We sell garden hand tools. Customers want one pair of loppers for both the hedge in front of them and the branch they can't reach from the ground, so we need telescopic bypass loppers, worked with two hands.

1. Volume: 50,000 a year.
2. They cut green wood cleanly, from 5 mm twigs to 30 mm branches.
3. A 30 mm green branch takes no more than 250 N on each grip, with the handles at their shortest.
4. Overall length at the shortest setting is at most 700 mm, to suit our racks and cartons.
5. The tool grows by at least 250 mm and has at least five locked lengths.
6. A locked handle holds 500 N of pull or push along its length. One gloved thumb frees it with no more than 20 N.
7. People will force the tool. With 250 N on each grip at full length, nothing may bend for good.
8. Mass is at most 1.8 kg, since the tool is held at arm's length.
9. When a branch parts, at least 50 mm stays between the grips, and the end of the stroke must not jar the hands.
10. It works in rain, sap and grit, and is put away wet in unheated sheds.
11. Factory cost is at most 15 euros, packed, at this volume.

The designer's answer:

**Force at the branch**

I start with the 30 mm branch. It sits 40 to 45 mm from the blade's pivot, and I allow 160 N·m to cut it, about 3.6 kN at 45 mm. That is an estimate to be tested. With the handles in, the middle of the grip is 423 mm from its pivot. A plain two-piece lopper would need 160 / 0.423 = 380 N per hand. Stretched to the full 700 mm it would still need about 325 N, so it loses. A ratchet would bring the force down, but it takes several strokes per cut and adds a pawl that sap can foul.

I choose a four-bar linkage. The hook is the frame, the lower handle's lever arm turns on it, and a link pushes the blade's tail. With a 28.5 mm crank and the tail bolt 60 mm from the blade's pivot, the link's line passes 47.9 mm from the blade pivot and 21.9 mm from the lever's when nearly shut. That is a gain of 2.2, and it stays between about 2.0 and 2.4 over the stroke. The worst hand force is 160 / 2.0 / 0.423 = 190 N before friction. The price is travel: the handles turn 105° for 50° of blade.

Misuse sets the sizes. At full length the grip's middle is 723 mm from the lever pivot, so 250 N gives 181 N·m. The link's arm shrinks to 18.5 mm at the end of the stroke, so the link carries 9.8 kN. The branch pushes back with about as much, at 60° to it, and the blade pivot sees about 17 kN. A bolt held on one side only would lean under that and let the blade off the hook. I therefore tie the outer ends of both main pivots with a 2.28 mm strap, through which each steadies the other. The strap's square holes also stop the bolts turning, and their locknuts set 0.05 mm of side play per face.

The link lies behind the blade, in the hook's plane, so its load is offset by 4.73 mm. Bending gives 9,800 × 4.73 / 64 = 720 MPa, and compression adds 120. Soft steel would yield, so the link is hardened C45, 4.76 mm thick.

**Jaws**

The hook, upper arm and handle tang are one C45 plate, 4.5 mm thick. A separate jaw could be harder, but it adds a piece and puts a joint where the arm is bent most. The cost aim decides for one plate, which I temper to 44 HRC so that the tang stays tough. The blade is O1 tool steel at 54 HRC with a non-stick coat. Its edge is one arc of 50 mm radius, ground at 15° and honed at 25°. The edge ends at the hook's throat, 25 mm ahead of the pivot, so that small twigs don't land on a blunt heel. A relief 1.2 mm deep beside the hook's land gives sap somewhere to go.

**Handles that slide and still carry bending**

Each handle is an oval inner tube, 26 × 18 mm, in a 31 × 23 mm outer one. The oval keeps the lock holes in line, which a round tube would need a key to do. Its wide side lies in the plane of bending. At the end of the tang the inner tube carries 250 × 524 = 131 N·m on about 990 mm³, or 132 MPa, half the yield of 6061-T6. The tang itself sees 250 × 609 / 300 = 507 MPa.

Steel tubes lose on mass. Even with a 1 mm wall, the two outer tubes would add 300 g and take the tool from 1.55 to 1.85 kg.

Aluminium should not rub on aluminium in grit. Acetal sleeve halves line the outer tube's mouth, and an acetal plug on the inner tube's end runs in its bore. At full length they still bear over about 80 mm. The plug meeting the sleeve is also the outward stop.

**The length lock**

A twist clamp would hold by friction. At a wet coefficient of 0.1, 500 N needs 5 kN of squeeze, so I use a pin in a hole. A 5 mm stainless pin drops through a brass bush into one of six holes at 60 mm pitch. Pull puts it in shear, 500 / 19.6 = 25.5 MPa, and the bush bears on the outer tube's wall at 500 / (7.5 × 1.2) = 56 MPa. The pin bears on the inner tube's wall at 500 / (5 × 2.1) = 48 MPa. The rocking thumb lever carries none of this. It lifts the pin about 2.9 mm, and 2.5 mm frees it. The spring gives about 8 N locked and 13 N pressed, 12 mm from the cross pin. A thumb 20 mm from it needs 5 to 8 N. The end holes are 6 mm instead of 5.6, because the stops lie 0.2 mm past them. So at full length a pull lands on the stop before it reaches the pin. It runs through plug, sleeve and collar into the bush, at 500 / (7.5 × 2.4) = 28 MPa on the collar's nylon.

**The end of the stroke**

A lug on the lever arm strikes a sliding stud on a bracket riveted to the upper arm. The stud squeezes a rubber pad for 3.5 mm, then its shoulder lands on a thick washer, so the pad is squeezed no further than from 8.4 to 4.5 mm. That is 46%, much for hard rubber: its life has to be tested, and if it takes a set the pad must be longer. At that hard stop the grips are 55 mm apart.

**Making it at 50,000 a year**

The flat steel pieces are blanked and hardened; hook, blade and lever arm are also ground on their sliding faces. This asks for one thickness, rounded corners and sound webs between holes. The bracket is stamped, with a bend radius of 1.5 thicknesses. Bolts, stud, rivet and bush are cold headed, and the lock pin is turned. The tubes are extruded, drawn to size, sawn and drilled on their flats. Collar (glass-filled nylon), lever, plug and sleeves (acetal), ferrule (PP) and grip ring and cap (ASA) are moulded, with draft and cored-out thick places. The grip is cut from extruded foam, the pad is moulded in rubber and the lock spring is coiled from stainless wire. Locknuts, washers, spring pins and cross pins are bought to standard.

**Assembly**

The bumper is built on its bracket and riveted to the hook. Blade, lever arm and strap go on from the front, the link from behind, then bolts, washers and nuts. On each tang go the ferrule and inner tube, with two spring pins. The collar must follow before the stop plug, which is too large to pass it. Then come sleeve halves, outer tube, bush, spring, lever with its pin, and cross pin. Ring, grip and cap are glued on last.

**Against the brief**

- 5 to 30 mm: a 30 mm branch seats in the open jaw, and the limit is about 38 mm. Clean cutting of twigs is to be tested.
- 250 N per grip: 190 N before friction, on an estimated cutting load; to be tested.
- Shortest length: met, 631 mm of at most 700 mm.
- Growth and settings: met, 300 mm and six lengths, where 250 mm and five are asked.
- 500 N on the lock: met by the sums above for pin, bush and outward stop: 56 MPa is under a quarter of the aluminium's yield, and 28 MPa under a third of the damp nylon's strength. A push at the shortest length lands on the plastic ferrule first; to be tested.
- Release: 5 to 8 N by the sum. With the tool's weight hanging on the pin I estimate 9 to 14 N; to be tested.
- 250 N at full length: tubes, tangs and link stay below yield. I estimate about 1,000 MPa at the hook's throat and the blade's heel, below yield for both steels but with the least margin in the hook; to be tested, as is forcing the handles past fully open, where the lever arm's nose takes the load. Not shown yet is the bending of the pivot bolts under 17 kN, or of the bumper bracket, which takes 181 / 0.091 = 2.0 kN at the hard stop; both have to be worked out before release.
- Mass: met, 1.55 kg against 1.8 kg.
- Grips: met, 55 mm at the hard stop, with 50 mm needed. The feel of the stop is to be tested.
- Weather: zinc, anodising, stainless steel and plastics serve it, but nothing is sealed; to be tested.
- Cost: not costed; the sum against 15 euros, packed, must be done before release. The one-plate hook, blanked linkage, extruded tubes and standard fasteners serve it.

I accept some trade-offs. The hook is softer than a pure jaw would be. Play at the sleeve adds up to 0.25 mm a side. Fully open at full length, the hands are about 1.25 m apart. Whether people can work that span overhead stays open; if a trial says no, the handles must open less. Either tube can be put in the wrong way round, so assembly needs a check.

design.py (build123d, millimetres) builds the pieces and their assembly, and ends with product, the parts list, where each made piece names the folder of its shop programs. Its other words: bodies: what moves as one, the first standing still; joins: how the copies of a body hold; joints: a tree, each at 0 in the pose drawn; after: joints that move first; holds_by: the pair that keeps a setting, or hand, or load; stops: copies that meet at the end of a range; loops: pins that close a linkage; followers: pushed along until they touch; springs: their two ends; order: each copy with the way it comes from, and how far; show: about six seconds of the product at work; stands: false if it is held, hung or bolted down; along: threaded on before the wire is fixed; yearly: how many are made in a year; spec: the ratings, loads, sizes and flows of such a product.

FILE: design.py
from math import atan2, cos, degrees, dist, radians, sin, tan

from build123d import *


def polar(length, angle, start=(0, 0)):
    return start[0] + length * cos(radians(angle)), start[1] + length * sin(radians(angle))


# Linkage: the blade turns on A, the lever arm on B, and the link joins C to D
SPREAD, CRANK = 19.5, 28.5
A, B, C = (0, 0), (-8, -35), (56, -22.5)
D = polar(CRANK, -SPREAD, B)
SHUT, OPEN = -9, 96  # degrees of the lever arm at its stops
PLATE, STRIP, STRAP_T = 4.5, 4.76, 2.28  # ground plates, the strip that they and the link are cut from, strap
EYE, TAIL_EYE, STRAP_WAIST, LINK_WAIST = 10.5, 12.5, 14, 17
PIVOT, LINK_PIVOT, LINK_KEY, KEY_R = 9, 11, 8.5, 2.4  # holes at A and B, at C and D, the link's squares and their corners
PLAY = 0.12  # off each shank, which leaves 0.1 after plating
SIDE_PLAY, LINK_PLAY = 0.05, 0.1  # on each face: set by the nuts at A and B, left by the shoulders at C and D
HEAD_D, HEAD_H, HEAD_RIM = 19, 4, 1
THREAD, THREAD_L, TAKE_UP = 8, 12, 0.4  # M8 for ISO 7040 nuts
WASHER_T = 1.6  # ISO 7089 M8
PIVOT_STACK = 2 * (PLATE + SIDE_PLAY) + STRAP_T
SHOULDER_L = PLATE + 2 * LINK_PLAY
LINK_STACK = SHOULDER_L + STRIP
PIVOT_BOLT = (PIVOT, PIVOT_STACK - TAKE_UP, PIVOT, STRAP_T - TAKE_UP, PIVOT_STACK)  # round hole, shoulder, square hole, neck, plates
LINK_BOLT = (LINK_PIVOT, SHOULDER_L, LINK_KEY, LINK_STACK - TAKE_UP, LINK_STACK)

# Bumper: its axis runs from the bracket's rivet toward the lever arm's lug
BUMPER_AT, BUMPER_TILT = (88, -6), -8
BRACKET_T, BRACKET_W, SHELF_DROP = 3.04, 21, 14
BRACKET_R, BRACKET_TOP, STUD_Z = 4.6, 9.5, 9.5
LUG_CHAMFER = 4  # clears the bracket's bend, so that the hook's lug backs the shelf and keeps it square
BRACKET_RIVET, BRACKET_HEAD_D, BRACKET_HEAD_H = 6, 10, 2
PEEN_D, PEEN_H = 7.6, 1.6
STUD_HEAD_D, STUD_HEAD_H, FLARE_D, FLARE_H, STUD_BORE = 18, 2, 9, 0.8, 4.4
STUD_D, STUD_STOP_D, GIVE, PAD_SQUEEZE = 6, 9, 3.5, 0.4  # shank, shoulder, travel to the shoulder, preload
BRACKET_HOLE, STUD_HOLE = BRACKET_RIVET + 0.1, STUD_D + 0.4
SEAT_D, SEAT_T = 17, 3  # DIN 7349 M6
PAD_D, PAD_L, PAD_BELLY = 20, 8, 3
LUG = [polar(side * BRACKET_W / 2, BUMPER_TILT, polar(SHELF_DROP, BUMPER_TILT - 90, BUMPER_AT)) for side in (-1, 1)]

# Plates: outlines are corners (x, y, radius)
UPPER_AT, LEVER_L = (105, 4), 106  # where the handles begin
TANG_L, TANG_W, ROOT_W, ROOT_L, ROOT_R = 93, 20, 24, 4, 15  # the root blends into the tang inside the ferrule
HOOK_BACK = [(-3, 17.5, 16)]
HOOK_SEAT = [(-25, 7, 10), (-25, -12, 6), (-70.5, -30, 44), (-91, 9, 3)]  # its throat covers the blade's blunt heel
HOOK_BELLY = [(-102, 8.5, 3), (-87, -36.5, 66), (4, -47, 12), (6, -21, 12), (28, -7, 20), (75.5, -7, 6),
              (*LUG[0], 2.5), (*LUG[1], 2.5), (98, -11, 5)]
RELIEF = [(-100, -16, 0), (-88, -9, 7), (-67, -26, 50), (-27, -25, 12), (-15, -50, 0), (-100, -50, 0)]
RELIEF_DEPTH, RELIEF_R = 1.2, 2.286
EDGE_AT, EDGE_R, EDGE_FROM, EDGE_TO = (-47, 28), 50, 201, 300
BEVEL, HONE, HONE_W = 15, 25, 1.5
BEVEL_R = EDGE_R + HONE_W * (tan(radians(HONE)) / tan(radians(BEVEL)) - 1)  # where the wide bevel would meet the flat side
HEEL, HEEL_R, HEEL_TURN = 296, 15, 24.5  # the edge blends into the belly, with no notch on the side that is pulled
RUN_OUT_R = 10
RUN_OUT_AT = polar(EDGE_R + RUN_OUT_R, HEEL, EDGE_AT)
BLADE_BELLY = [(17, -14.5, 30)]
BLADE_TAIL = [(C[0] - 3, C[1] - 9, 0), (C[0] + 4, C[1] + 8.5, 0)]
BLADE_BACK = [(16, 8, 30), (3, 18, 16), (-45, 8.5, 200)]
LEVER_LUG = [(103.5, 13.5, 5), (101, 20, 2.5), (82, 19, 2.5), (77, EYE, 8)]
STOP_FLAT = [(-7.7, EYE, 1), (-11.5, 6.8, 1)]  # lies flat on the blade's tail when fully open
LEVER_NOSE = [*STOP_FLAT, (-EYE, -EYE, 6), (LEVER_L - 2, -13, 3)]

# Handles: x runs from the ferrule's face; every section is two half rounds, FLAT apart
FLAT, DRAFT, TIGHT, FIT, SLIDE_PLAY = 8, 1, 0.04, 0.1, 0.15  # both tubes are drawn to within 0.1 after extrusion
OUTER_R, COLLAR_R, GRIP_R = 11.5, 15.5, 17.5
OUTER_WALL, INNER_R, INNER_WALL, BORE_FLAT = 1.2, 9, 2.5, 4  # the inner bore's shorter flats thicken the sides that carry the bending
OUTER_BORE, INNER_BORE, GRIP_BORE = OUTER_R - OUTER_WALL, INNER_R - INNER_WALL, OUTER_R + FIT
FERRULE_L, COLLAR_L, RING_AT, RING_L, GRIP_L, CAP_L = 21, 60, 218, 15, 168, 24
LIP, FLANGE, CAP_SOCKET = 2.5, 1.5, 10
SEAM = 0.5  # each sleeve half ends this far short of the middle, which leaves room for its gate mark
LEAD_L, LEAD_H = 3, 0.4  # lead-ins of plug, sleeve and collar for the outer tube
INNER_AT, INNER_END, SPIGOT_L, PLUG_HEAD = 8, 396, 17, 12
STEP, STEPS = 60, 5  # pitch of the lock holes, and steps of length
OVERTRAVEL = 0.2  # past the first and last hole, well within the lock pin's play there
ROLL_D, ROLL_WALL, ROLL_L = 5, 1, 2 * INNER_R  # ISO 8752 spring pins
ROLL_ROOM = INNER_R + 1  # collar and sleeve pass over the pins, which may be 0.5 long and are driven flush on the lock's side
TANG_PINS, PLUG_PIN = (27, 85), 9  # behind the ferrule's face, ahead of the plug's shoulder
STROKE = STEP * STEPS
COLLAR_AT = FERRULE_L + OVERTRAVEL
SLEEVE_AT = COLLAR_AT + LIP
OUTER_AT = SLEEVE_AT + FLANGE  # pressed home on the sleeve's flange
CAP_AT = RING_AT + RING_L + GRIP_L
INNER_L, OUTER_L = INNER_END - INNER_AT, CAP_AT + CAP_SOCKET - OUTER_AT
SLEEVE_L = INNER_END - STROKE - OVERTRAVEL - SLEEVE_AT

# Length lock: x runs from the collar's face, z from the tube's axis
NOSE_X, TAIL_X, LOCK_W = 12, 53, 16
CHEEK_T, CHEEK_FALL, CHEEK_END, CHEEK_LOW = 3, 36, 45, 18.5
PIN_X, ROCK_X, SPRING_X = 16.5, 30, 42  # lock pin, cross pin and spring
WELL_Z, FLOOR_Z, ROCK_Z, CEILING_Z, CHEEK_Z, ROCK = 14, 15, 18.5, 20.5, 22, 14
PIN_D, PIN_TIP_Z, PIN_TOP_Z, NECK_D, NECK_L, PIN_HEAD = 5, 6.5, 18.8, 3, 2.5, 2
PIN_HOLE, END_HOLE = 5.6, 6  # in the inner tube; the end holes are wider, so that the pin drops home at either stop
PIN_LEAD, PIN_CROWN, SLOT_PLAY, CROSS_D, CROSS_L = 0.4, 1.5, 0.45, 3, 22
BUSH_D, BUSH_BORE, BUSH_RIM, BUSH_Z = 7.5, 5.15, 10, 9.5
SPRING_D, SPRING_WIRE, SPRING_COILS, SPRING_FREE = 7.5, 0.7, 4, 14
SPRING_L, ROCK_HOLE, CROSS_HOLE = CEILING_Z - OUTER_R, CROSS_D + 0.2, CROSS_D

# Holes of the tubes, from their front ends
BUSH_X, BUSH_HOLE = COLLAR_AT + PIN_X - OUTER_AT, BUSH_D + 0.2
LOCK_HOLES = [(COLLAR_AT + PIN_X + k * STEP - INNER_AT, PIN_HOLE if 0 < k < STEPS else END_HOLE) for k in range(STEPS + 1)]
ROLL_HOLES = [x - INNER_AT for x in (*TANG_PINS, INNER_END - PLUG_PIN)]


def rounded(corners):
    """A face with these corners, each rounded to its radius."""
    with BuildSketch() as face:
        Polygon(*[c[:2] for c in corners], align=None)
        for x, y, radius in corners:
            if radius:
                fillet(face.vertices().sort_by_distance((x, y, 0))[0], radius)
    return face.sketch


def tang(x, y):
    half = [(0, ROOT_W / 2, 0), (ROOT_L, TANG_W / 2, ROOT_R), (TANG_L, TANG_W / 2, 4)]
    return [(x + u, y - v, r) for u, v, r in half] + [(x + u, y + v, r) for u, v, r in half[::-1]]


def oval(radius, start, length, taper=0, mode=Mode.ADD, flat=FLAT):
    """Extrudes the handles' section along x."""
    with BuildSketch(Plane.YZ.offset(start)) as section:
        SlotOverall(flat + 2 * radius, 2 * radius)
    return extrude(section.sketch, abs(length), (length, 0, 0), taper=taper, mode=mode)


def socket(radius, mouth, depth, mode=Mode.SUBTRACT):
    """A moulded bore with the least draft, which narrows to this radius."""
    return oval(radius + abs(depth) * tan(radians(DRAFT / 2)), mouth, depth, DRAFT / 2, mode)


def lead_in(radius, start, way, mode=Mode.ADD):
    """A short cone of the handles' section, which narrows from this radius."""
    return oval(radius, start, way * LEAD_L, degrees(atan2(LEAD_H, LEAD_L)), mode)


def dog_bone(span, waist):
    with BuildSketch() as outline:
        Rectangle(span, waist)
        with GridLocations(span, 0, 2, 1):
            Circle(EYE)
        fillet(outline.vertices().filter_by_position(Axis.X, -span / 2, span / 2, (False, False)), 30)
    return outline.sketch


def hook_outline():
    return rounded(HOOK_BACK + HOOK_SEAT + HOOK_BELLY + tang(*UPPER_AT))


def make_hook():
    with BuildPart() as relief:  # gives sap room beside the land on which the blade slides
        extrude(Pos(0, 0, PLATE - RELIEF_DEPTH) * rounded(RELIEF), PLATE, (0, 0, 1))
        fillet(relief.edges().group_by(Axis.Z)[0], RELIEF_R)
    with BuildPart() as hook:
        extrude(hook_outline(), PLATE)
        add(relief.part, mode=Mode.SUBTRACT)
        with Locations(A, B):
            Hole(PIVOT / 2)
        with Locations(BUMPER_AT):
            Hole(BRACKET_HOLE / 2)
        with Locations(UPPER_AT), Locations([(x, 0) for x in TANG_PINS]):
            Hole(ROLL_D / 2)
        with BuildSketch(Plane((*LUG[0], 0), polar(1, BUMPER_TILT + 90), polar(1, BUMPER_TILT))):
            Polygon((-LUG_CHAMFER, 0), (LUG_CHAMFER, 0), (-LUG_CHAMFER, 2 * LUG_CHAMFER), align=None)
        extrude(amount=BRACKET_W + LUG_CHAMFER, both=True, mode=Mode.SUBTRACT)
    return hook.part


def blade_outline():
    with BuildSketch() as outline:
        with BuildLine():
            edge = CenterArc(EDGE_AT, EDGE_R, EDGE_FROM, HEEL - EDGE_FROM)
            heel = JernArc(edge @ 1, edge % 1, HEEL_R, -HEEL_TURN)
            Polyline(heel @ 1, *[c[:2] for c in BLADE_BELLY + BLADE_TAIL + BLADE_BACK], edge @ 0)
        make_face()
        for x, y, radius in BLADE_BELLY + BLADE_BACK:
            fillet(outline.vertices().sort_by_distance((x, y, 0))[0], radius)
        with Locations(C):
            Circle(TAIL_EYE)
        fillet(outline.vertices().sort_by_distance((C[0] - 5, C[1], 0))[:2], 6)
    return outline.sketch


def grind(radius, angle, start, about, arc):
    """Cuts a bevel that rises inward from this radius of the edge, clockwise from start."""
    run = 1 / tan(radians(angle))
    with BuildSketch(Plane((*EDGE_AT, 0), polar(1, start), polar(1, start - 90))) as wheel:
        Polygon((radius + run, -1), (radius + run, PLATE), (radius - PLATE * run, PLATE), align=None)
    revolve(wheel.sketch, Axis((*about, 0), (0, 0, -1)), arc, mode=Mode.SUBTRACT)


def make_blade():
    with BuildPart() as blade:
        extrude(blade_outline(), PLATE)
        grind(BEVEL_R, BEVEL, EDGE_TO, EDGE_AT, 120)
        grind(EDGE_R, HONE, HEEL, EDGE_AT, 120)
        grind(EDGE_R, HONE, HEEL, RUN_OUT_AT, 90)
        Hole(PIVOT / 2)
        with Locations(C):
            Hole(LINK_PIVOT / 2)
    return blade.part


def lever_outline():
    return rounded(LEVER_LUG + LEVER_NOSE + tang(LEVER_L, 0))


def make_lever_arm():
    with BuildPart() as arm:
        extrude(lever_outline(), PLATE)
        Hole(PIVOT / 2)
        with Locations((CRANK, 0)):
            Hole(LINK_PIVOT / 2)
        with Locations([(LEVER_L + x, 0) for x in TANG_PINS]):
            Hole(ROLL_D / 2)
    return arm.part


def keyed_bar(span, waist, key, thickness):
    with BuildPart() as bar:
        with BuildSketch():
            add(dog_bone(span, waist))
            with GridLocations(span, 0, 2, 1):
                RectangleRounded(key, key, KEY_R, mode=Mode.SUBTRACT)
        extrude(amount=thickness)
    return bar.part


def make_link():
    return keyed_bar(dist(C, D), LINK_WAIST, LINK_KEY, STRIP)


def make_strap():
    return keyed_bar(dist(A, B), STRAP_WAIST, PIVOT, STRAP_T)


def bolt(pivot, shoulder_l, key, neck_l, stack):
    """Mushroom head, round shoulder, square neck and thread; lengths run from under the head."""
    r, tip = (pivot - PLAY) / 2, -stack - THREAD_L
    with BuildPart() as screw:
        with BuildSketch(Plane.XZ):
            with BuildLine():
                dome = TangentArc((0, HEAD_H), (HEAD_D / 2, HEAD_RIM), tangent=(1, 0))
                Polyline(dome @ 1, (HEAD_D / 2, 0), (r, 0), (r, -shoulder_l), (THREAD / 2, -shoulder_l),
                         (THREAD / 2, tip), (0, tip), dome @ 0)
            make_face()
        revolve(axis=Axis.Z)
        with BuildSketch():
            RectangleRounded(key - PLAY, key - PLAY, KEY_R)
        extrude(amount=-neck_l)
    return screw.part


def make_pivot_bolt():  # keyed in the strap; its nut bears on the hook, which never turns under it, and sets the side play
    return bolt(*PIVOT_BOLT)


def make_link_bolt():  # keyed in the link, which its nut clamps tight on the shoulder; blade or lever arm turns on the shoulder
    return bolt(*LINK_BOLT)


def make_bumper_bracket():
    with BuildPart() as bracket:
        with BuildSketch(Plane.YZ):
            bend, end = -SHELF_DROP, STUD_Z + BRACKET_W / 2
            add(rounded([(BRACKET_TOP, 0, 0), (bend, 0, BRACKET_R), (bend, end, 0), (bend - BRACKET_T, end, 0),
                         (bend - BRACKET_T, -BRACKET_T, BRACKET_R + BRACKET_T), (BRACKET_TOP, -BRACKET_T, 0)]))
        extrude(amount=BRACKET_W / 2, both=True)
        fillet(bracket.edges().filter_by(Axis.Y).group_by(Axis.Z)[-1], BRACKET_W / 2 - 1)
        fillet(bracket.edges().filter_by(Axis.Z).group_by(Axis.Y)[-1], BRACKET_TOP - 2)
        Hole(BRACKET_HOLE / 2)
        with Locations(Location((0, 0, STUD_Z), (90, 0, 0))):
            Hole(STUD_HOLE / 2)
    return bracket.part


def make_bumper_stud(flared=True):
    """Slides in the bracket until its shoulder lands on the washer. Only its hollow end is rolled over, so the shank keeps its size."""
    shank, up = PAD_L + SEAT_T + BRACKET_T, (Align.CENTER, Align.CENTER, Align.MIN)
    tail_d = FLARE_D if flared else STUD_D
    tail_h = FLARE_H * (FLARE_D ** 2 - STUD_BORE ** 2) / (tail_d ** 2 - STUD_BORE ** 2)
    with BuildPart() as stud:
        Cylinder(STUD_HEAD_D / 2, STUD_HEAD_H, align=(Align.CENTER, Align.CENTER, Align.MAX))
        fillet(stud.edges().sort_by(Axis.Z)[0], 1)
        Cylinder(STUD_STOP_D / 2, PAD_L - GIVE, align=up)
        Cylinder(STUD_D / 2, shank, align=up)
        with Locations((0, 0, shank)):
            Cylinder(tail_d / 2, tail_h, align=up)
            Cylinder(STUD_BORE / 2, tail_h, align=up, mode=Mode.SUBTRACT)
        fillet(stud.edges().group_by(Axis.Z)[-1], 0.3)
    return stud.part


def make_bumper_pad():  # 80 Shore A, at its free length
    top = PAD_L + PAD_SQUEEZE
    with BuildPart() as pad:
        with BuildSketch(Plane.XZ):
            with BuildLine():
                foot = TangentArc((PAD_D / 2, PAD_BELLY), (SEAT_D / 2, 0), tangent=(0, -1))
                flank = TangentArc(foot @ 0, (SEAT_D / 2 - 0.5, top), tangent=(0, 1))
                Polyline(flank @ 1, (STUD_STOP_D / 2, top), (STUD_STOP_D / 2, 0), foot @ 1)
            make_face()
        revolve(axis=Axis.Z)
    return pad.part


def make_ferrule():  # trapped between the tang's root and the end of the inner tube
    with BuildPart() as ferrule:
        oval(OUTER_R + 0.2, FERRULE_L, -FERRULE_L, DRAFT)
        fillet(ferrule.faces().sort_by(Axis.X)[0].edges(), 1.5)
        socket(INNER_R - TIGHT, FERRULE_L, INNER_AT - FERRULE_L)
        oval(INNER_R - 1.2, INNER_AT, LIP - INNER_AT, DRAFT, Mode.SUBTRACT)
        extrude(rounded(tang(0, 0)), PLATE / 2 + FIT, both=True, mode=Mode.SUBTRACT)
    return ferrule.part


def inner_section():
    """Two grooves in the bore take the tang's edges."""
    with BuildSketch() as bore:
        SlotOverall(BORE_FLAT + 2 * INNER_BORE, 2 * INNER_BORE)
        RectangleRounded(TANG_W + 2 * FIT, PLATE + 2 * FIT, 0.3)
        fillet([v for v in bore.vertices() if BORE_FLAT < abs(v.X) < TANG_W / 2 - 1], 1)
    with BuildSketch() as section:
        SlotOverall(FLAT + 2 * INNER_R, 2 * INNER_R)
        add(bore.sketch, mode=Mode.SUBTRACT)
    return section.sketch


def make_inner_tube():
    with BuildPart() as tube:
        extrude(Plane.YZ * inner_section(), INNER_L, (1, 0, 0))
        for x, d in LOCK_HOLES:
            with Locations((x, 0, INNER_R)):
                Hole(d / 2, INNER_R)
        with Locations([(x, 0) for x in ROLL_HOLES]):
            Hole(ROLL_D / 2)
    return tube.part


def make_spring_pin():  # ISO 8752, as driven: it springs tight in both walls of the inner tube and in tang or plug
    with BuildPart() as pin:
        Cylinder(ROLL_D / 2, ROLL_L)
        chamfer(pin.edges().filter_by(GeomType.CIRCLE), 0.3)
        Hole(ROLL_D / 2 - ROLL_WALL)
        Box(ROLL_D, 0.3, ROLL_L, align=(Align.MIN, Align.CENTER, Align.CENTER), mode=Mode.SUBTRACT)
    return pin.part


def make_stop_plug():  # runs in the outer tube, and is too large to pass the sleeve
    land = PLUG_HEAD - LEAD_L
    with BuildPart() as plug:
        oval(OUTER_BORE - SLIDE_PLAY, land, -land, DRAFT / 2)
        lead_in(OUTER_BORE - SLIDE_PLAY, land, 1)
        oval(INNER_BORE - FIT, 0, -SPIGOT_L, DRAFT / 2, flat=BORE_FLAT)
        oval(OUTER_BORE - 2.6, PLUG_HEAD, LIP - PLUG_HEAD, DRAFT, Mode.SUBTRACT)
        fillet(plug.edges().filter_by_position(Axis.X, LIP - 0.1, LIP + 0.1), 1)
        oval(INNER_BORE - 2.8, LIP, -LIP - SPIGOT_L, DRAFT, Mode.SUBTRACT, BORE_FLAT)
        with Locations((-PLUG_PIN, 0)):
            Hole(ROLL_D / 2)
    return plug.part


def make_guide_sleeve():  # one of two halves that line the outer tube's round sides and take the plug's blow
    with BuildPart() as sleeve:
        oval(OUTER_BORE - FIT, 0, SLEEVE_L - LEAD_L)
        lead_in(OUTER_BORE - FIT, SLEEVE_L - LEAD_L, 1)
        oval(OUTER_R - FIT, 0, FLANGE)
        oval(INNER_R + SLIDE_PLAY, 0, SLEEVE_L, mode=Mode.SUBTRACT)
        Box(2 * SLEEVE_L, FLAT, 2 * ROLL_ROOM, mode=Mode.SUBTRACT)  # the flats stay open for the bush and the spring pins' ends
        with Locations((FLANGE + SLEEVE_L / 2, 0)):
            Box(SLEEVE_L, FLAT, 2 * OUTER_R, mode=Mode.SUBTRACT)
        split(bisect_by=Plane.ZX.offset(SEAM))
    return sleeve.part


def make_outer_tube():
    with BuildPart() as tube:
        oval(OUTER_R, 0, OUTER_L)
        oval(OUTER_BORE, 0, OUTER_L, mode=Mode.SUBTRACT)
        with Locations((BUSH_X, 0, OUTER_R)):
            Hole(BUSH_HOLE / 2, OUTER_R)
    return tube.part


def lock_plan(gap):
    """The lock lever seen from above, with a gap all round."""
    r = LOCK_W / 2 + gap
    return rounded([(NOSE_X - 2 * gap, -r, 1), (TAIL_X + 3 * gap, -r, r - 0.5), (TAIL_X + 3 * gap, r, r - 0.5), (NOSE_X - 2 * gap, r, 1)])


def make_collar():
    side, front = LOCK_W / 2 + CHEEK_T + 0.7, NOSE_X - CHEEK_T - 0.7
    with BuildPart() as cheeks:  # they fall away toward the thumb
        plan = rounded([(front, -side, 3), (CHEEK_END, -side, 3), (CHEEK_END, side, 3), (front, side, 3)])
        extrude(Pos(0, 0, OUTER_R) * plan, CHEEK_Z, taper=DRAFT)
        with BuildSketch(Plane.XZ):
            add(rounded([(0, 0, 0), (CHEEK_END, 0, 0), (CHEEK_END, CHEEK_LOW, 0), (CHEEK_FALL, CHEEK_Z, 15), (0, CHEEK_Z, 0)]))
        extrude(amount=side, both=True, mode=Mode.INTERSECT)
        fillet(cheeks.edges().filter_by(lambda e: e.bounding_box().min.Z > COLLAR_R), 1.5)
    with BuildPart() as collar:
        oval(COLLAR_R, 0, COLLAR_L)
        fillet(collar.edges().group_by(Axis.X)[0] + collar.edges().group_by(Axis.X)[-1], 2)
        add(cheeks.part)
        fillet(collar.edges(Select.NEW), 1.4)
        extrude(Pos(0, 0, CHEEK_Z) * lock_plan(0.4), CHEEK_Z - WELL_Z, (0, 0, -1), taper=DRAFT, mode=Mode.SUBTRACT)
        socket(OUTER_R - TIGHT, COLLAR_L, LIP + FLANGE - COLLAR_L)
        with Locations((COLLAR_L / 2, 0)):  # six narrow crush ribs without draft steady it on the tube
            Box(COLLAR_L - 2 * LIP, FLAT + 2 * OUTER_R + 2, 1)
            with GridLocations(0, FLAT + 4, 1, 2):
                Box(COLLAR_L - 2 * LIP, 1, 2 * OUTER_R + 2)
        lead_in(OUTER_R - TIGHT + LEAD_H, COLLAR_L - LIP, -1, Mode.SUBTRACT)
        oval(OUTER_R - TIGHT, LIP, COLLAR_L, mode=Mode.SUBTRACT)
        oval(INNER_R + 2 * SLIDE_PLAY, 0, LIP, mode=Mode.SUBTRACT)
        Box(2 * LIP, ROLL_D + 2, 2 * ROLL_ROOM, mode=Mode.SUBTRACT)  # the lip clears the spring pins' ends
        with Locations((PIN_X, 0, WELL_Z)):
            Hole(BUSH_D / 2 - TIGHT, WELL_Z)
        with Locations((SPRING_X, 0, WELL_Z)):
            Hole(SPRING_D / 2 + 0.5, WELL_Z)
        with Locations(Location((ROCK_X, 0, ROCK_Z), (90, 0, 0))):
            Hole(CROSS_HOLE / 2)
    return collar.part

def lock_underside():
    """The nose rests on the bush when locked, the tail on the collar when pressed."""
    rise = ((TAIL_X - ROCK_X) * sin(radians(ROCK)) - (ROCK_Z - WELL_Z)) / cos(radians(ROCK))
    return [(NOSE_X, FLOOR_Z), (PIN_X + 6, FLOOR_Z), (ROCK_X, FLOOR_Z + 0.3), (TAIL_X, ROCK_Z + rise)]


def pin_slot(mode=Mode.ADD):  # the T-slot in the lock lever's nose, which takes the lock pin's head
    shelf = PIN_TOP_Z - PIN_HEAD - SLOT_PLAY
    with BuildSketch(Plane.YZ.offset(PIN_X + PIN_D / 2 + 1)) as tee:
        with Locations((0, shelf)):
            Rectangle(PIN_D + 0.4, PIN_HEAD + 2 * SLOT_PLAY, align=(Align.CENTER, Align.MIN))
            Rectangle(NECK_D + 0.3, shelf - FLOOR_Z, align=(Align.CENTER, Align.MAX))
    return extrude(tee.sketch, -TAIL_X, mode=mode)


def make_lock_lever():
    with BuildPart() as lever:
        extrude(Pos(0, 0, FLOOR_Z) * lock_plan(0), 10, taper=DRAFT)
        with BuildSketch(Plane.XZ):
            with BuildLine():
                under = Polyline(*lock_underside())
                top = Spline((TAIL_X, CEILING_Z + 3.5), (ROCK_X, CEILING_Z + 2), (NOSE_X + 6, CEILING_Z + 1.5))
                ridge = ThreePointArc(top @ 1, (NOSE_X + 3.5, CEILING_Z + 2.2), (NOSE_X, CEILING_Z + 1))
                Line(under @ 1, top @ 0)
                Line(ridge @ 1, under @ 0)
            make_face()
        extrude(amount=LOCK_W, both=True, mode=Mode.INTERSECT)
        fillet(lever.faces().sort_by(Axis.Z)[-1].edges().sort_by(Axis.X)[1:], 1.2)
        side = LOCK_W / 2 - 2
        room = rounded([(PIN_X + 5.5, -side, 1), (TAIL_X - 2, -side, side - 0.5), (TAIL_X - 2, side, side - 0.5), (PIN_X + 5.5, side, 1)])
        extrude(Pos(0, 0, FLOOR_Z) * room, CEILING_Z - FLOOR_Z, taper=DRAFT, mode=Mode.SUBTRACT)
        fillet(lever.faces().filter_by(Plane.XY).sort_by(Axis.Z)[-1].edges(), 0.5)
        with BuildSketch(Plane.XY.offset(FLOOR_Z)), Locations((PIN_X + 0.5, 0)), GridLocations(0, LOCK_W - 5.5, 1, 2):
            SlotOverall(6.5, 1.8)  # cores out the nose
        extrude(amount=CEILING_Z - FLOOR_Z - 0.5, taper=DRAFT, mode=Mode.SUBTRACT)
        with Locations((SPRING_X, 0, CEILING_Z - 0.75)):
            Cylinder(SPRING_D / 2 - SPRING_WIRE - 0.5, 1.5)  # spigot for the spring
            Cylinder(1.5, 1.5, mode=Mode.SUBTRACT)
        pin_slot(Mode.SUBTRACT)
        with Locations(Location((ROCK_X, 0, ROCK_Z), (90, 0, 0))):
            Hole(ROCK_HOLE / 2)
    return lever.part


def make_lock_pin():  # slides in the bush, enters the inner tube's wall and takes the pull between the tubes
    length, r, neck = PIN_TOP_Z - PIN_TIP_Z, PIN_D / 2, NECK_D / 2
    head = length - PIN_HEAD
    with BuildPart() as pin:
        with BuildSketch(Plane.XZ):
            add(rounded([(0, 0, 0), (r - PIN_LEAD, 0, 0), (r, PIN_LEAD, 0), (r, head - NECK_L, 0), (neck, head - NECK_L, 0),
                         (neck, head, 0), (r, head, 0), (r, length, PIN_CROWN), (0, length, 0)]))
        revolve(axis=Axis.Z)
    return pin.part


def ring(outside, bore, height):
    with BuildPart() as part:
        Cylinder(outside / 2, height, align=(Align.CENTER, Align.CENTER, Align.MIN))
        Hole(bore / 2)
    return part.part


def make_lock_spring():  # stands on the outer tube and lifts the thumb end
    return ring(SPRING_D, SPRING_D - 2 * SPRING_WIRE, SPRING_L)


def make_grip_ring():
    with BuildPart() as cuff:
        oval(GRIP_R, RING_L, -RING_L, DRAFT)
        fillet(cuff.faces().sort_by(Axis.X)[0].edges(), 1.5)
        oval(GRIP_R - 1.8, RING_L, LIP - RING_L, DRAFT, Mode.SUBTRACT)  # cored out
        oval(OUTER_R + 1.9, LIP, RING_L - LIP, DRAFT)
        fillet(cuff.edges().filter_by_position(Axis.X, LIP - 0.1, LIP + 0.1), 0.6)
        socket(GRIP_BORE, 0, RING_L)
    return cuff.part


def make_grip():
    with BuildPart() as grip:
        oval(GRIP_R, 0, GRIP_L)
        oval(GRIP_BORE, 0, GRIP_L, mode=Mode.SUBTRACT)
    return grip.part


def make_end_cap():
    with BuildPart() as cap:
        with BuildSketch(Plane.XZ.offset(FLAT / 2)):
            with BuildLine():
                dome = Bezier((0, GRIP_R), (11, GRIP_R - 0.5), (CAP_L, 10), (CAP_L, 0))
                room = Bezier((CAP_SOCKET, OUTER_BORE), (CAP_L - 3, 9), (CAP_L - 3, 0))
                groove = FilletPolyline((0, GRIP_R - 2), (6, GRIP_R - 3.3), (6, OUTER_R + 1.6), (0, OUTER_R + 1.4), radius=0.5)
                Line(dome @ 0, groove @ 0)
                Polyline(groove @ 1, (0, OUTER_BORE), room @ 0)
                Line(room @ 1, dome @ 1)
            make_face()
        extrude(amount=-FLAT / 2)
        revolve(cap.faces().sort_by(Axis.Y)[0], Axis((0, -FLAT / 2, 0), (1, 0, 0)), 90)
        mirror(about=Plane.XY)
        mirror(about=Plane.XZ)
        socket(GRIP_BORE, 0, CAP_SOCKET)
    return cap.part


def make_locknut():  # ISO 7040 M8
    with BuildPart() as nut:
        with BuildSketch():
            RegularPolygon(6.5, 6, major_radius=False)
        extrude(amount=6.8)
        with Locations((0, 0, 8)):
            Cone(6.1, 5.2, 2.4)
        Hole(THREAD / 2)
    return nut.part


def make_bracket_rivet():
    """Its head lies behind the bracket; its tail is spun over on the hook."""
    r, under, head, top = BRACKET_RIVET / 2, -BRACKET_T, BRACKET_HEAD_D / 2, PLATE + PEEN_H
    with BuildPart() as rivet:
        with BuildSketch(Plane.XZ):
            add(rounded([(0, under - BRACKET_HEAD_H, 0), (head, under - BRACKET_HEAD_H, 0.8), (head, under, 0), (r, under, 0), (r, PLATE, 0),
                         (PEEN_D / 2, PLATE, 0), (PEEN_D / 2, top, 1), (r / 2, top, 0), (0, top - 0.8, 0)]))
        revolve(axis=Axis.Z)
    return rivet.part


def make_cross_pin():  # ISO 8745, as driven, plain end first: its three ridges bite into the near cheek of the collar
    with BuildPart() as pin:
        Cylinder(CROSS_D / 2, CROSS_L, align=(Align.CENTER, Align.CENTER, Align.MIN))
        chamfer(pin.edges().filter_by(GeomType.CIRCLE), 0.3)
    return pin.part


def make_lock_bush():  # guides the lock pin and keys the collar to the outer tube; the lever's nose keeps it in
    r, bore, rim = BUSH_D / 2, BUSH_BORE / 2, BUSH_RIM / 2
    with BuildPart() as bush:
        with BuildSketch(Plane.XZ):
            Polygon((bore, BUSH_Z), (r - LEAD_H, BUSH_Z), (r, BUSH_Z + LEAD_H), (r, WELL_Z), (rim, WELL_Z), (rim, FLOOR_Z), (bore, FLOOR_Z), align=None)
        revolve(axis=Axis.Z)
    return bush.part


def between(p, q, z):
    return Location(((p[0] + q[0]) / 2, (p[1] + q[1]) / 2, z), degrees(atan2(q[1] - p[1], q[0] - p[0])))


REAR = GRIP_R - PLATE / 2  # the hook lies at this height, blade and lever arm on it
FRONT = REAR + PLATE + SIDE_PLAY
STRAP = between(A, B, FRONT + PLATE + SIDE_PLAY)
LINK = between(D, C, FRONT - LINK_PLAY - STRIP)
LINK_EYES = [LINK * Pos(end * dist(C, D) / 2, 0) for end in (1, -1)]
NUT_SEATS = [Pos(*A, REAR), Pos(*B, REAR), *LINK_EYES]
LEVER = Location((*B, FRONT), -SPREAD)
BUMPER = Location((*BUMPER_AT, REAR), BUMPER_TILT)
PAD = BUMPER * Location((0, -SHELF_DROP - BRACKET_T - SEAT_T - PAD_L, STUD_Z), (-90, 0, 0))
HANDLES = [Pos(*UPPER_AT, GRIP_R), LEVER * Pos(LEVER_L, 0, PLATE / 2)]
COLLARS = [h * Pos(COLLAR_AT, 0) for h in HANDLES]
FLIP = Rot(180, 0, 0)

if __name__ == "__main__":
    pivot_bolt, link_bolt, nut, washer = make_pivot_bolt(), make_link_bolt(), make_locknut(), ring(16, 8.4, WASHER_T)
    ferrule, inner, roll, plug, bush = make_ferrule(), make_inner_tube(), make_spring_pin(), make_stop_plug(), make_lock_bush()
    sleeve, outer, cuff, grip, cap = make_guide_sleeve(), make_outer_tube(), make_grip_ring(), make_grip(), make_end_cap()
    collar, lock, pin, spring, cross = make_collar(), make_lock_lever(), make_lock_pin(), make_lock_spring(), make_cross_pin()
    assembly = Compound(children=[
        Pos(0, 0, REAR) * make_hook(),  # Hook-1
        Pos(0, 0, FRONT) * make_blade(),  # Blade-1
        LEVER * make_lever_arm(),  # Lever arm-1
        LINK * make_link(),  # Link-1
        STRAP * make_strap(),  # Strap-1
        *[STRAP * Pos(end * dist(A, B) / 2, 0, STRAP_T) * pivot_bolt for end in (-1, 1)],  # Pivot bolt
        *[eye * Pos(0, 0, LINK_STACK) * link_bolt for eye in LINK_EYES],  # Link bolt
        *[seat * FLIP * washer for seat in NUT_SEATS],  # Washer
        *[seat * FLIP * Pos(0, 0, WASHER_T) * nut for seat in NUT_SEATS],  # Locknut
        BUMPER * make_bumper_bracket(),  # Bumper bracket-1
        BUMPER * make_bracket_rivet(),  # Bracket rivet-1
        PAD * make_bumper_stud(),  # Bumper stud-1
        PAD * Pos(0, 0, -PAD_SQUEEZE) * make_bumper_pad(),  # Bumper pad-1
        PAD * Pos(0, 0, PAD_L) * ring(SEAT_D, 6.4, SEAT_T),  # Bumper washer-1
        *[h * ferrule for h in HANDLES],  # Ferrule
        *[h * Pos(INNER_AT, 0) * inner for h in HANDLES],  # Inner tube
        *[h * Pos(INNER_AT + x, 0) * roll for h in HANDLES for x in ROLL_HOLES],  # Spring pin
        *[h * Pos(INNER_END, 0) * plug for h in HANDLES],  # Stop plug
        *[h * Pos(SLEEVE_AT, 0) * side * sleeve for h in HANDLES for side in (Pos(), FLIP)],  # Guide sleeve
        *[h * Pos(OUTER_AT, 0) * outer for h in HANDLES],  # Outer tube
        *[c * collar for c in COLLARS],  # Collar
        *[c * lock for c in COLLARS],  # Lock lever
        *[c * Pos(PIN_X, 0, PIN_TIP_Z) * pin for c in COLLARS],  # Lock pin
        *[c * Pos(SPRING_X, 0, OUTER_R) * spring for c in COLLARS],  # Lock spring
        *[c * Location((ROCK_X, y * CROSS_L / 2, ROCK_Z), (90 * y, 0, 0)) * cross for c, y in zip(COLLARS, (1, -1))],  # Cross pin
        *[c * Pos(PIN_X, 0) * bush for c in COLLARS],  # Lock bush
        *[h * Pos(RING_AT, 0) * cuff for h in HANDLES],  # Grip ring
        *[h * Pos(RING_AT + RING_L, 0) * grip for h in HANDLES],  # Grip
        *[h * Pos(CAP_AT, 0) * cap for h in HANDLES],  # End cap
    ])


def made(name, material, finish, **words):
    return {name: {"folder": name.lower().replace(" ", "_"), "material": material, "finish": finish, **words}}


def point(place, x=0, y=0, z=0):
    return list((place * Pos(x, y, z)).position)


def way(place, x=0, y=0, z=0):
    return list(Vector(point(place, x, y, z)) - place.position)


UP, DOWN, DARK, GREY = [0, 0, 1], [0, 0, -1], "#4d4d48 plastic", "#b0aca8 plastic"
product = {
    "name": "Telescopic compound bypass lopper",
    "yearly": 50000,
    "stands": False,
    "pieces": {
        **made("Hook", "steel C45", "zinc steel"),
        **made("Blade", "tool steel O1", "#2c2c32 paint"),
        **made("Lever arm", "steel C45", "zinc steel"),
        **made("Link", "steel C45", "zinc steel"),
        **made("Strap", "steel C45", "zinc steel"),
        **made("Pivot bolt", "bolt steel 23MnB4", "nickel"),
        **made("Link bolt", "bolt steel 23MnB4", "nickel"),
        **made("Bumper bracket", "steel C45", "zinc steel"),
        **made("Bracket rivet", "cold-heading steel C10C", "zinc steel", set=True),
        **made("Bumper stud", "cold-heading steel C10C", "zinc steel", set=True),
        **made("Bumper pad", "rubber EPDM", "black rubber"),
        **made("Ferrule", "PP", DARK),
        **made("Inner tube", "aluminium 6061-T6", "anodised aluminium"),
        **made("Stop plug", "acetal (POM)", "black plastic"),
        **made("Guide sleeve", "acetal (POM)", "black plastic"),
        **made("Outer tube", "aluminium 6061-T6", "anodised aluminium"),
        **made("Collar", "PA6-GF30", DARK),
        **made("Lock lever", "acetal (POM)", "#d0281a plastic"),
        **made("Lock pin", "stainless steel 304", "stainless steel"),
        **made("Lock bush", "brass C260", "nickel"),
        **made("Lock spring", "stainless steel 304", "stainless steel"),
        **made("Grip ring", "ASA", GREY),
        **made("Grip", "foam", "#4d4a45 rubber"),
        **made("End cap", "ASA", GREY),
        "Washer": {"bought": "ISO7089 M8"},
        "Locknut": {"bought": "ISO7040 M8"},
        "Cross pin": {"bought": f"half-length taper grooved pin ISO 8745, {CROSS_D} x {CROSS_L}", "material": "stainless steel 304", "finish": "stainless steel"},
        "Bumper washer": {"bought": "heavy washer DIN 7349 M6, 6.4 x 17 x 3", "material": "steel", "finish": "zinc steel"},
        "Spring pin": {"bought": f"slotted spring pin ISO 8752, {ROLL_D} x {ROLL_L}", "material": "spring steel", "finish": "zinc steel"},
    },
    "bodies": {
        "hook": [],
        "blade": ["Blade-1"],
        "link": ["Link-1", "Link bolt-1", "Link bolt-2", "Washer-3", "Washer-4", "Locknut-3", "Locknut-4"],
        "lever arm": ["Lever arm-1", "Ferrule-2", "Inner tube-2", "Spring pin-4", "Spring pin-5", "Spring pin-6", "Stop plug-2"],
        "bumper": ["Bumper stud-1"],
    },
    "joins": [["Bracket rivet-1", "Hook-1", "stake"],
              ["Bracket rivet-1", "Bumper bracket-1", "stake"]],  # set over the hook only: it clamps the bracket under its head
    "joints": [
        {"name": "open", "type": "hinge", "on": "hook", "moves": "lever arm", "at": [*B, FRONT], "axis": DOWN, "range": [SHUT, OPEN], "holds_by": "hand"},
        {"name": "blade", "type": "hinge", "on": "hook", "moves": "blade", "at": [*A, FRONT], "axis": DOWN},
        {"name": "link", "type": "hinge", "on": "lever arm", "moves": "link", "at": [*D, FRONT], "axis": UP},
        {"name": "bumper", "type": "slide", "on": "hook", "moves": "bumper", "at": point(PAD, z=PAD_L + SEAT_T), "axis": way(PAD, z=1), "range": [0, GIVE]},
    ],
    "loops": [{"between": ["link", "blade"], "at": [*C, FRONT], "axis": UP}],
    "stops": [{"joint": "open", "at": SHUT, "between": ["Lever arm-1", "Bumper stud-1"]},
              {"joint": "open", "at": OPEN, "between": ["Lever arm-1", "Blade-1"]},
              {"joint": "bumper", "at": 0, "between": ["Bumper stud-1", "Bumper bracket-1"]},
              {"joint": "bumper", "at": GIVE, "between": ["Bumper stud-1", "Bumper washer-1"]}],
    "followers": [{"joint": "bumper", "between": ["Bumper stud-1", "Lever arm-1"], "toward": -1}],
    "springs": [{"copy": "Bumper pad-1", "from": ["hook", point(PAD, z=PAD_L)], "to": ["bumper", point(PAD)]}],
    "order": [
        {"put": ["Hook-1"]},
        {"group": "bumper", "steps": [{"put": ["Bumper bracket-1"]},
                                      *[{"put": [f"Bumper {n}-1"], "from": way(BUMPER, y=-1), "travel": 30} for n in ("washer", "pad", "stud")]]},
        {"put": ["@bumper"], "from": way(BUMPER, y=-1), "travel": 40},
        {"put": ["Bracket rivet-1"], "from": DOWN, "travel": 20},
        {"put": ["Blade-1", "Lever arm-1"], "from": UP, "travel": 30},
        {"put": ["Strap-1"], "from": UP, "travel": 20},
        {"put": ["Link-1"], "from": DOWN, "travel": 20},
        {"put": ["Pivot bolt-1", "Pivot bolt-2", "Link bolt-1", "Link bolt-2"], "from": UP, "travel": 35},
        *[{"put": [f"{n}-{k}" for k in (1, 2, 3, 4)], "from": DOWN, "travel": 20} for n in ("Washer", "Locknut")],
    ],
    "show": [{"move": {"open": 80}, "seconds": 1}, {"move": {"open": SHUT}, "seconds": 1},
             {"move": {"upper lock": ROCK, "lower lock": ROCK}, "seconds": 0.4},
             {"move": {"upper length": STROKE, "lower length": STROKE}, "seconds": 1.3},
             {"move": {"upper lock": 0, "lower lock": 0}, "seconds": 0.3},
             {"move": {"open": 70}, "seconds": 1}, {"move": {"open": SHUT}, "seconds": 1}],
    "spec": {"size": [630, None, None], "grams": 1550,
             "work": [{"drive": "open", "by": "arm", "out": "blade", "travel": 45, "newtons": 160000}],  # a 30 mm green branch
             "loads": [{"joint": "open", "newtons": 250}, {"on": "Grip-1", "newtons": 500, "way": [1, 0, 0]}]},
}

for k, (side, arm, c) in enumerate(zip(("upper", "lower"), ("hook", "lever arm"), COLLARS), 1):
    handle, rocker, plunger, back = f"{side} handle", f"{side} lock lever", f"{side} lock pin", way(c, x=1)
    sleeves, pins = [f"Guide sleeve-{2 * k - i}" for i in (1, 0)], [f"Spring pin-{3 * k - i}" for i in (2, 1, 0)]
    product["bodies"] |= {
        handle: sleeves + [f"{n}-{k}" for n in ("Outer tube", "Collar", "Lock bush", "Cross pin", "Lock spring", "Grip ring", "Grip", "End cap")],
        rocker: [f"Lock lever-{k}"], plunger: [f"Lock pin-{k}"]}
    product["joins"] += [[f"Ferrule-{k}", f"Inner tube-{k}", "press"], [f"Cross pin-{k}", f"Collar-{k}", "press"],
                         *[[p, f"Inner tube-{k}", "press"] for p in pins],
                         *[[p, f"{arm.capitalize()}-1", "press"] for p in pins[:2]], [pins[2], f"Stop plug-{k}", "press"],
                         [f"Collar-{k}", f"Outer tube-{k}", "press"],  # only steadies it: the bush holds it
                         [f"Lock bush-{k}", f"Collar-{k}", "press"],
                         *[[f"{n}-{k}", f"Outer tube-{k}", "glue"] for n in ("Grip ring", "Grip", "End cap")]]
    product["joints"] += [
        {"name": f"{side} length", "type": "slide", "on": arm, "moves": handle, "at": point(c), "axis": back,
         "range": [-OVERTRAVEL, STROKE + OVERTRAVEL], "after": {f"{side} lock": ROCK}, "holds_by": [f"Lock pin-{k}", f"Inner tube-{k}"]},
        {"name": f"{side} lock", "type": "hinge", "on": handle, "moves": rocker, "at": point(c, ROCK_X, 0, ROCK_Z), "axis": way(c, y=1), "range": [0, ROCK]},
        {"name": f"{side} pin", "type": "slide", "on": handle, "moves": plunger, "at": point(c, PIN_X, 0, OUTER_R), "axis": UP,
         "range": [0, (ROCK_X - PIN_X) * tan(radians(ROCK))]}]
    product["loops"].append({"between": [rocker, plunger], "type": "slot", "at": point(c, PIN_X, 0, PIN_TOP_Z - PIN_HEAD / 2), "axis": way(c, y=1), "along": back})
    product["stops"] += [{"joint": f"{side} length", "at": -OVERTRAVEL, "between": [f"Collar-{k}", f"Ferrule-{k}"]},
                         *[{"joint": f"{side} length", "at": STROKE + OVERTRAVEL, "between": [half, f"Stop plug-{k}"]} for half in sleeves],
                         *[{"joint": f"{side} lock", "at": at, "between": [f"Lock lever-{k}", f"{n}-{k}"]} for at, n in ((0, "Lock bush"), (ROCK, "Collar"))]]
    product["springs"].append({"copy": f"Lock spring-{k}", "from": [handle, point(c, SPRING_X, 0, OUTER_R)], "to": [rocker, point(c, SPRING_X, 0, CEILING_Z)]})
    product["order"] += [
        {"put": [f"Ferrule-{k}"], "from": back, "travel": TANG_L + 10},
        {"put": [f"Inner tube-{k}"], "from": back, "travel": TANG_L + 10},
        {"put": pins[:2], "from": UP, "travel": 30},
        {"put": [f"Collar-{k}"], "from": back, "travel": INNER_END},
        {"put": [f"Stop plug-{k}"], "from": back, "travel": 30},
        {"put": pins[2:], "from": UP, "travel": 30},
        *[{"put": [half], "path": [way(c, x=COLLAR_L), way(c, y=y)]} for half, y in zip(sleeves, (20, -20))],
        {"put": [f"Outer tube-{k}"], "from": back, "travel": INNER_END},
        {"put": [f"Lock bush-{k}", f"Lock spring-{k}"], "from": UP, "travel": 20},
        {"group": f"{side} lock", "steps": [{"put": [f"Lock lever-{k}"]}, {"put": [f"Lock pin-{k}"], "from": way(c, x=-1), "travel": 15}]},
        {"put": [f"@{side} lock"], "from": UP, "travel": 25},
        {"put": [f"Cross pin-{k}"], "from": way(c, y=3 - 2 * k), "travel": 30},
        *[{"put": [f"{n}-{k}"], "from": back, "travel": 220} for n in ("Grip ring", "Grip", "End cap")]]
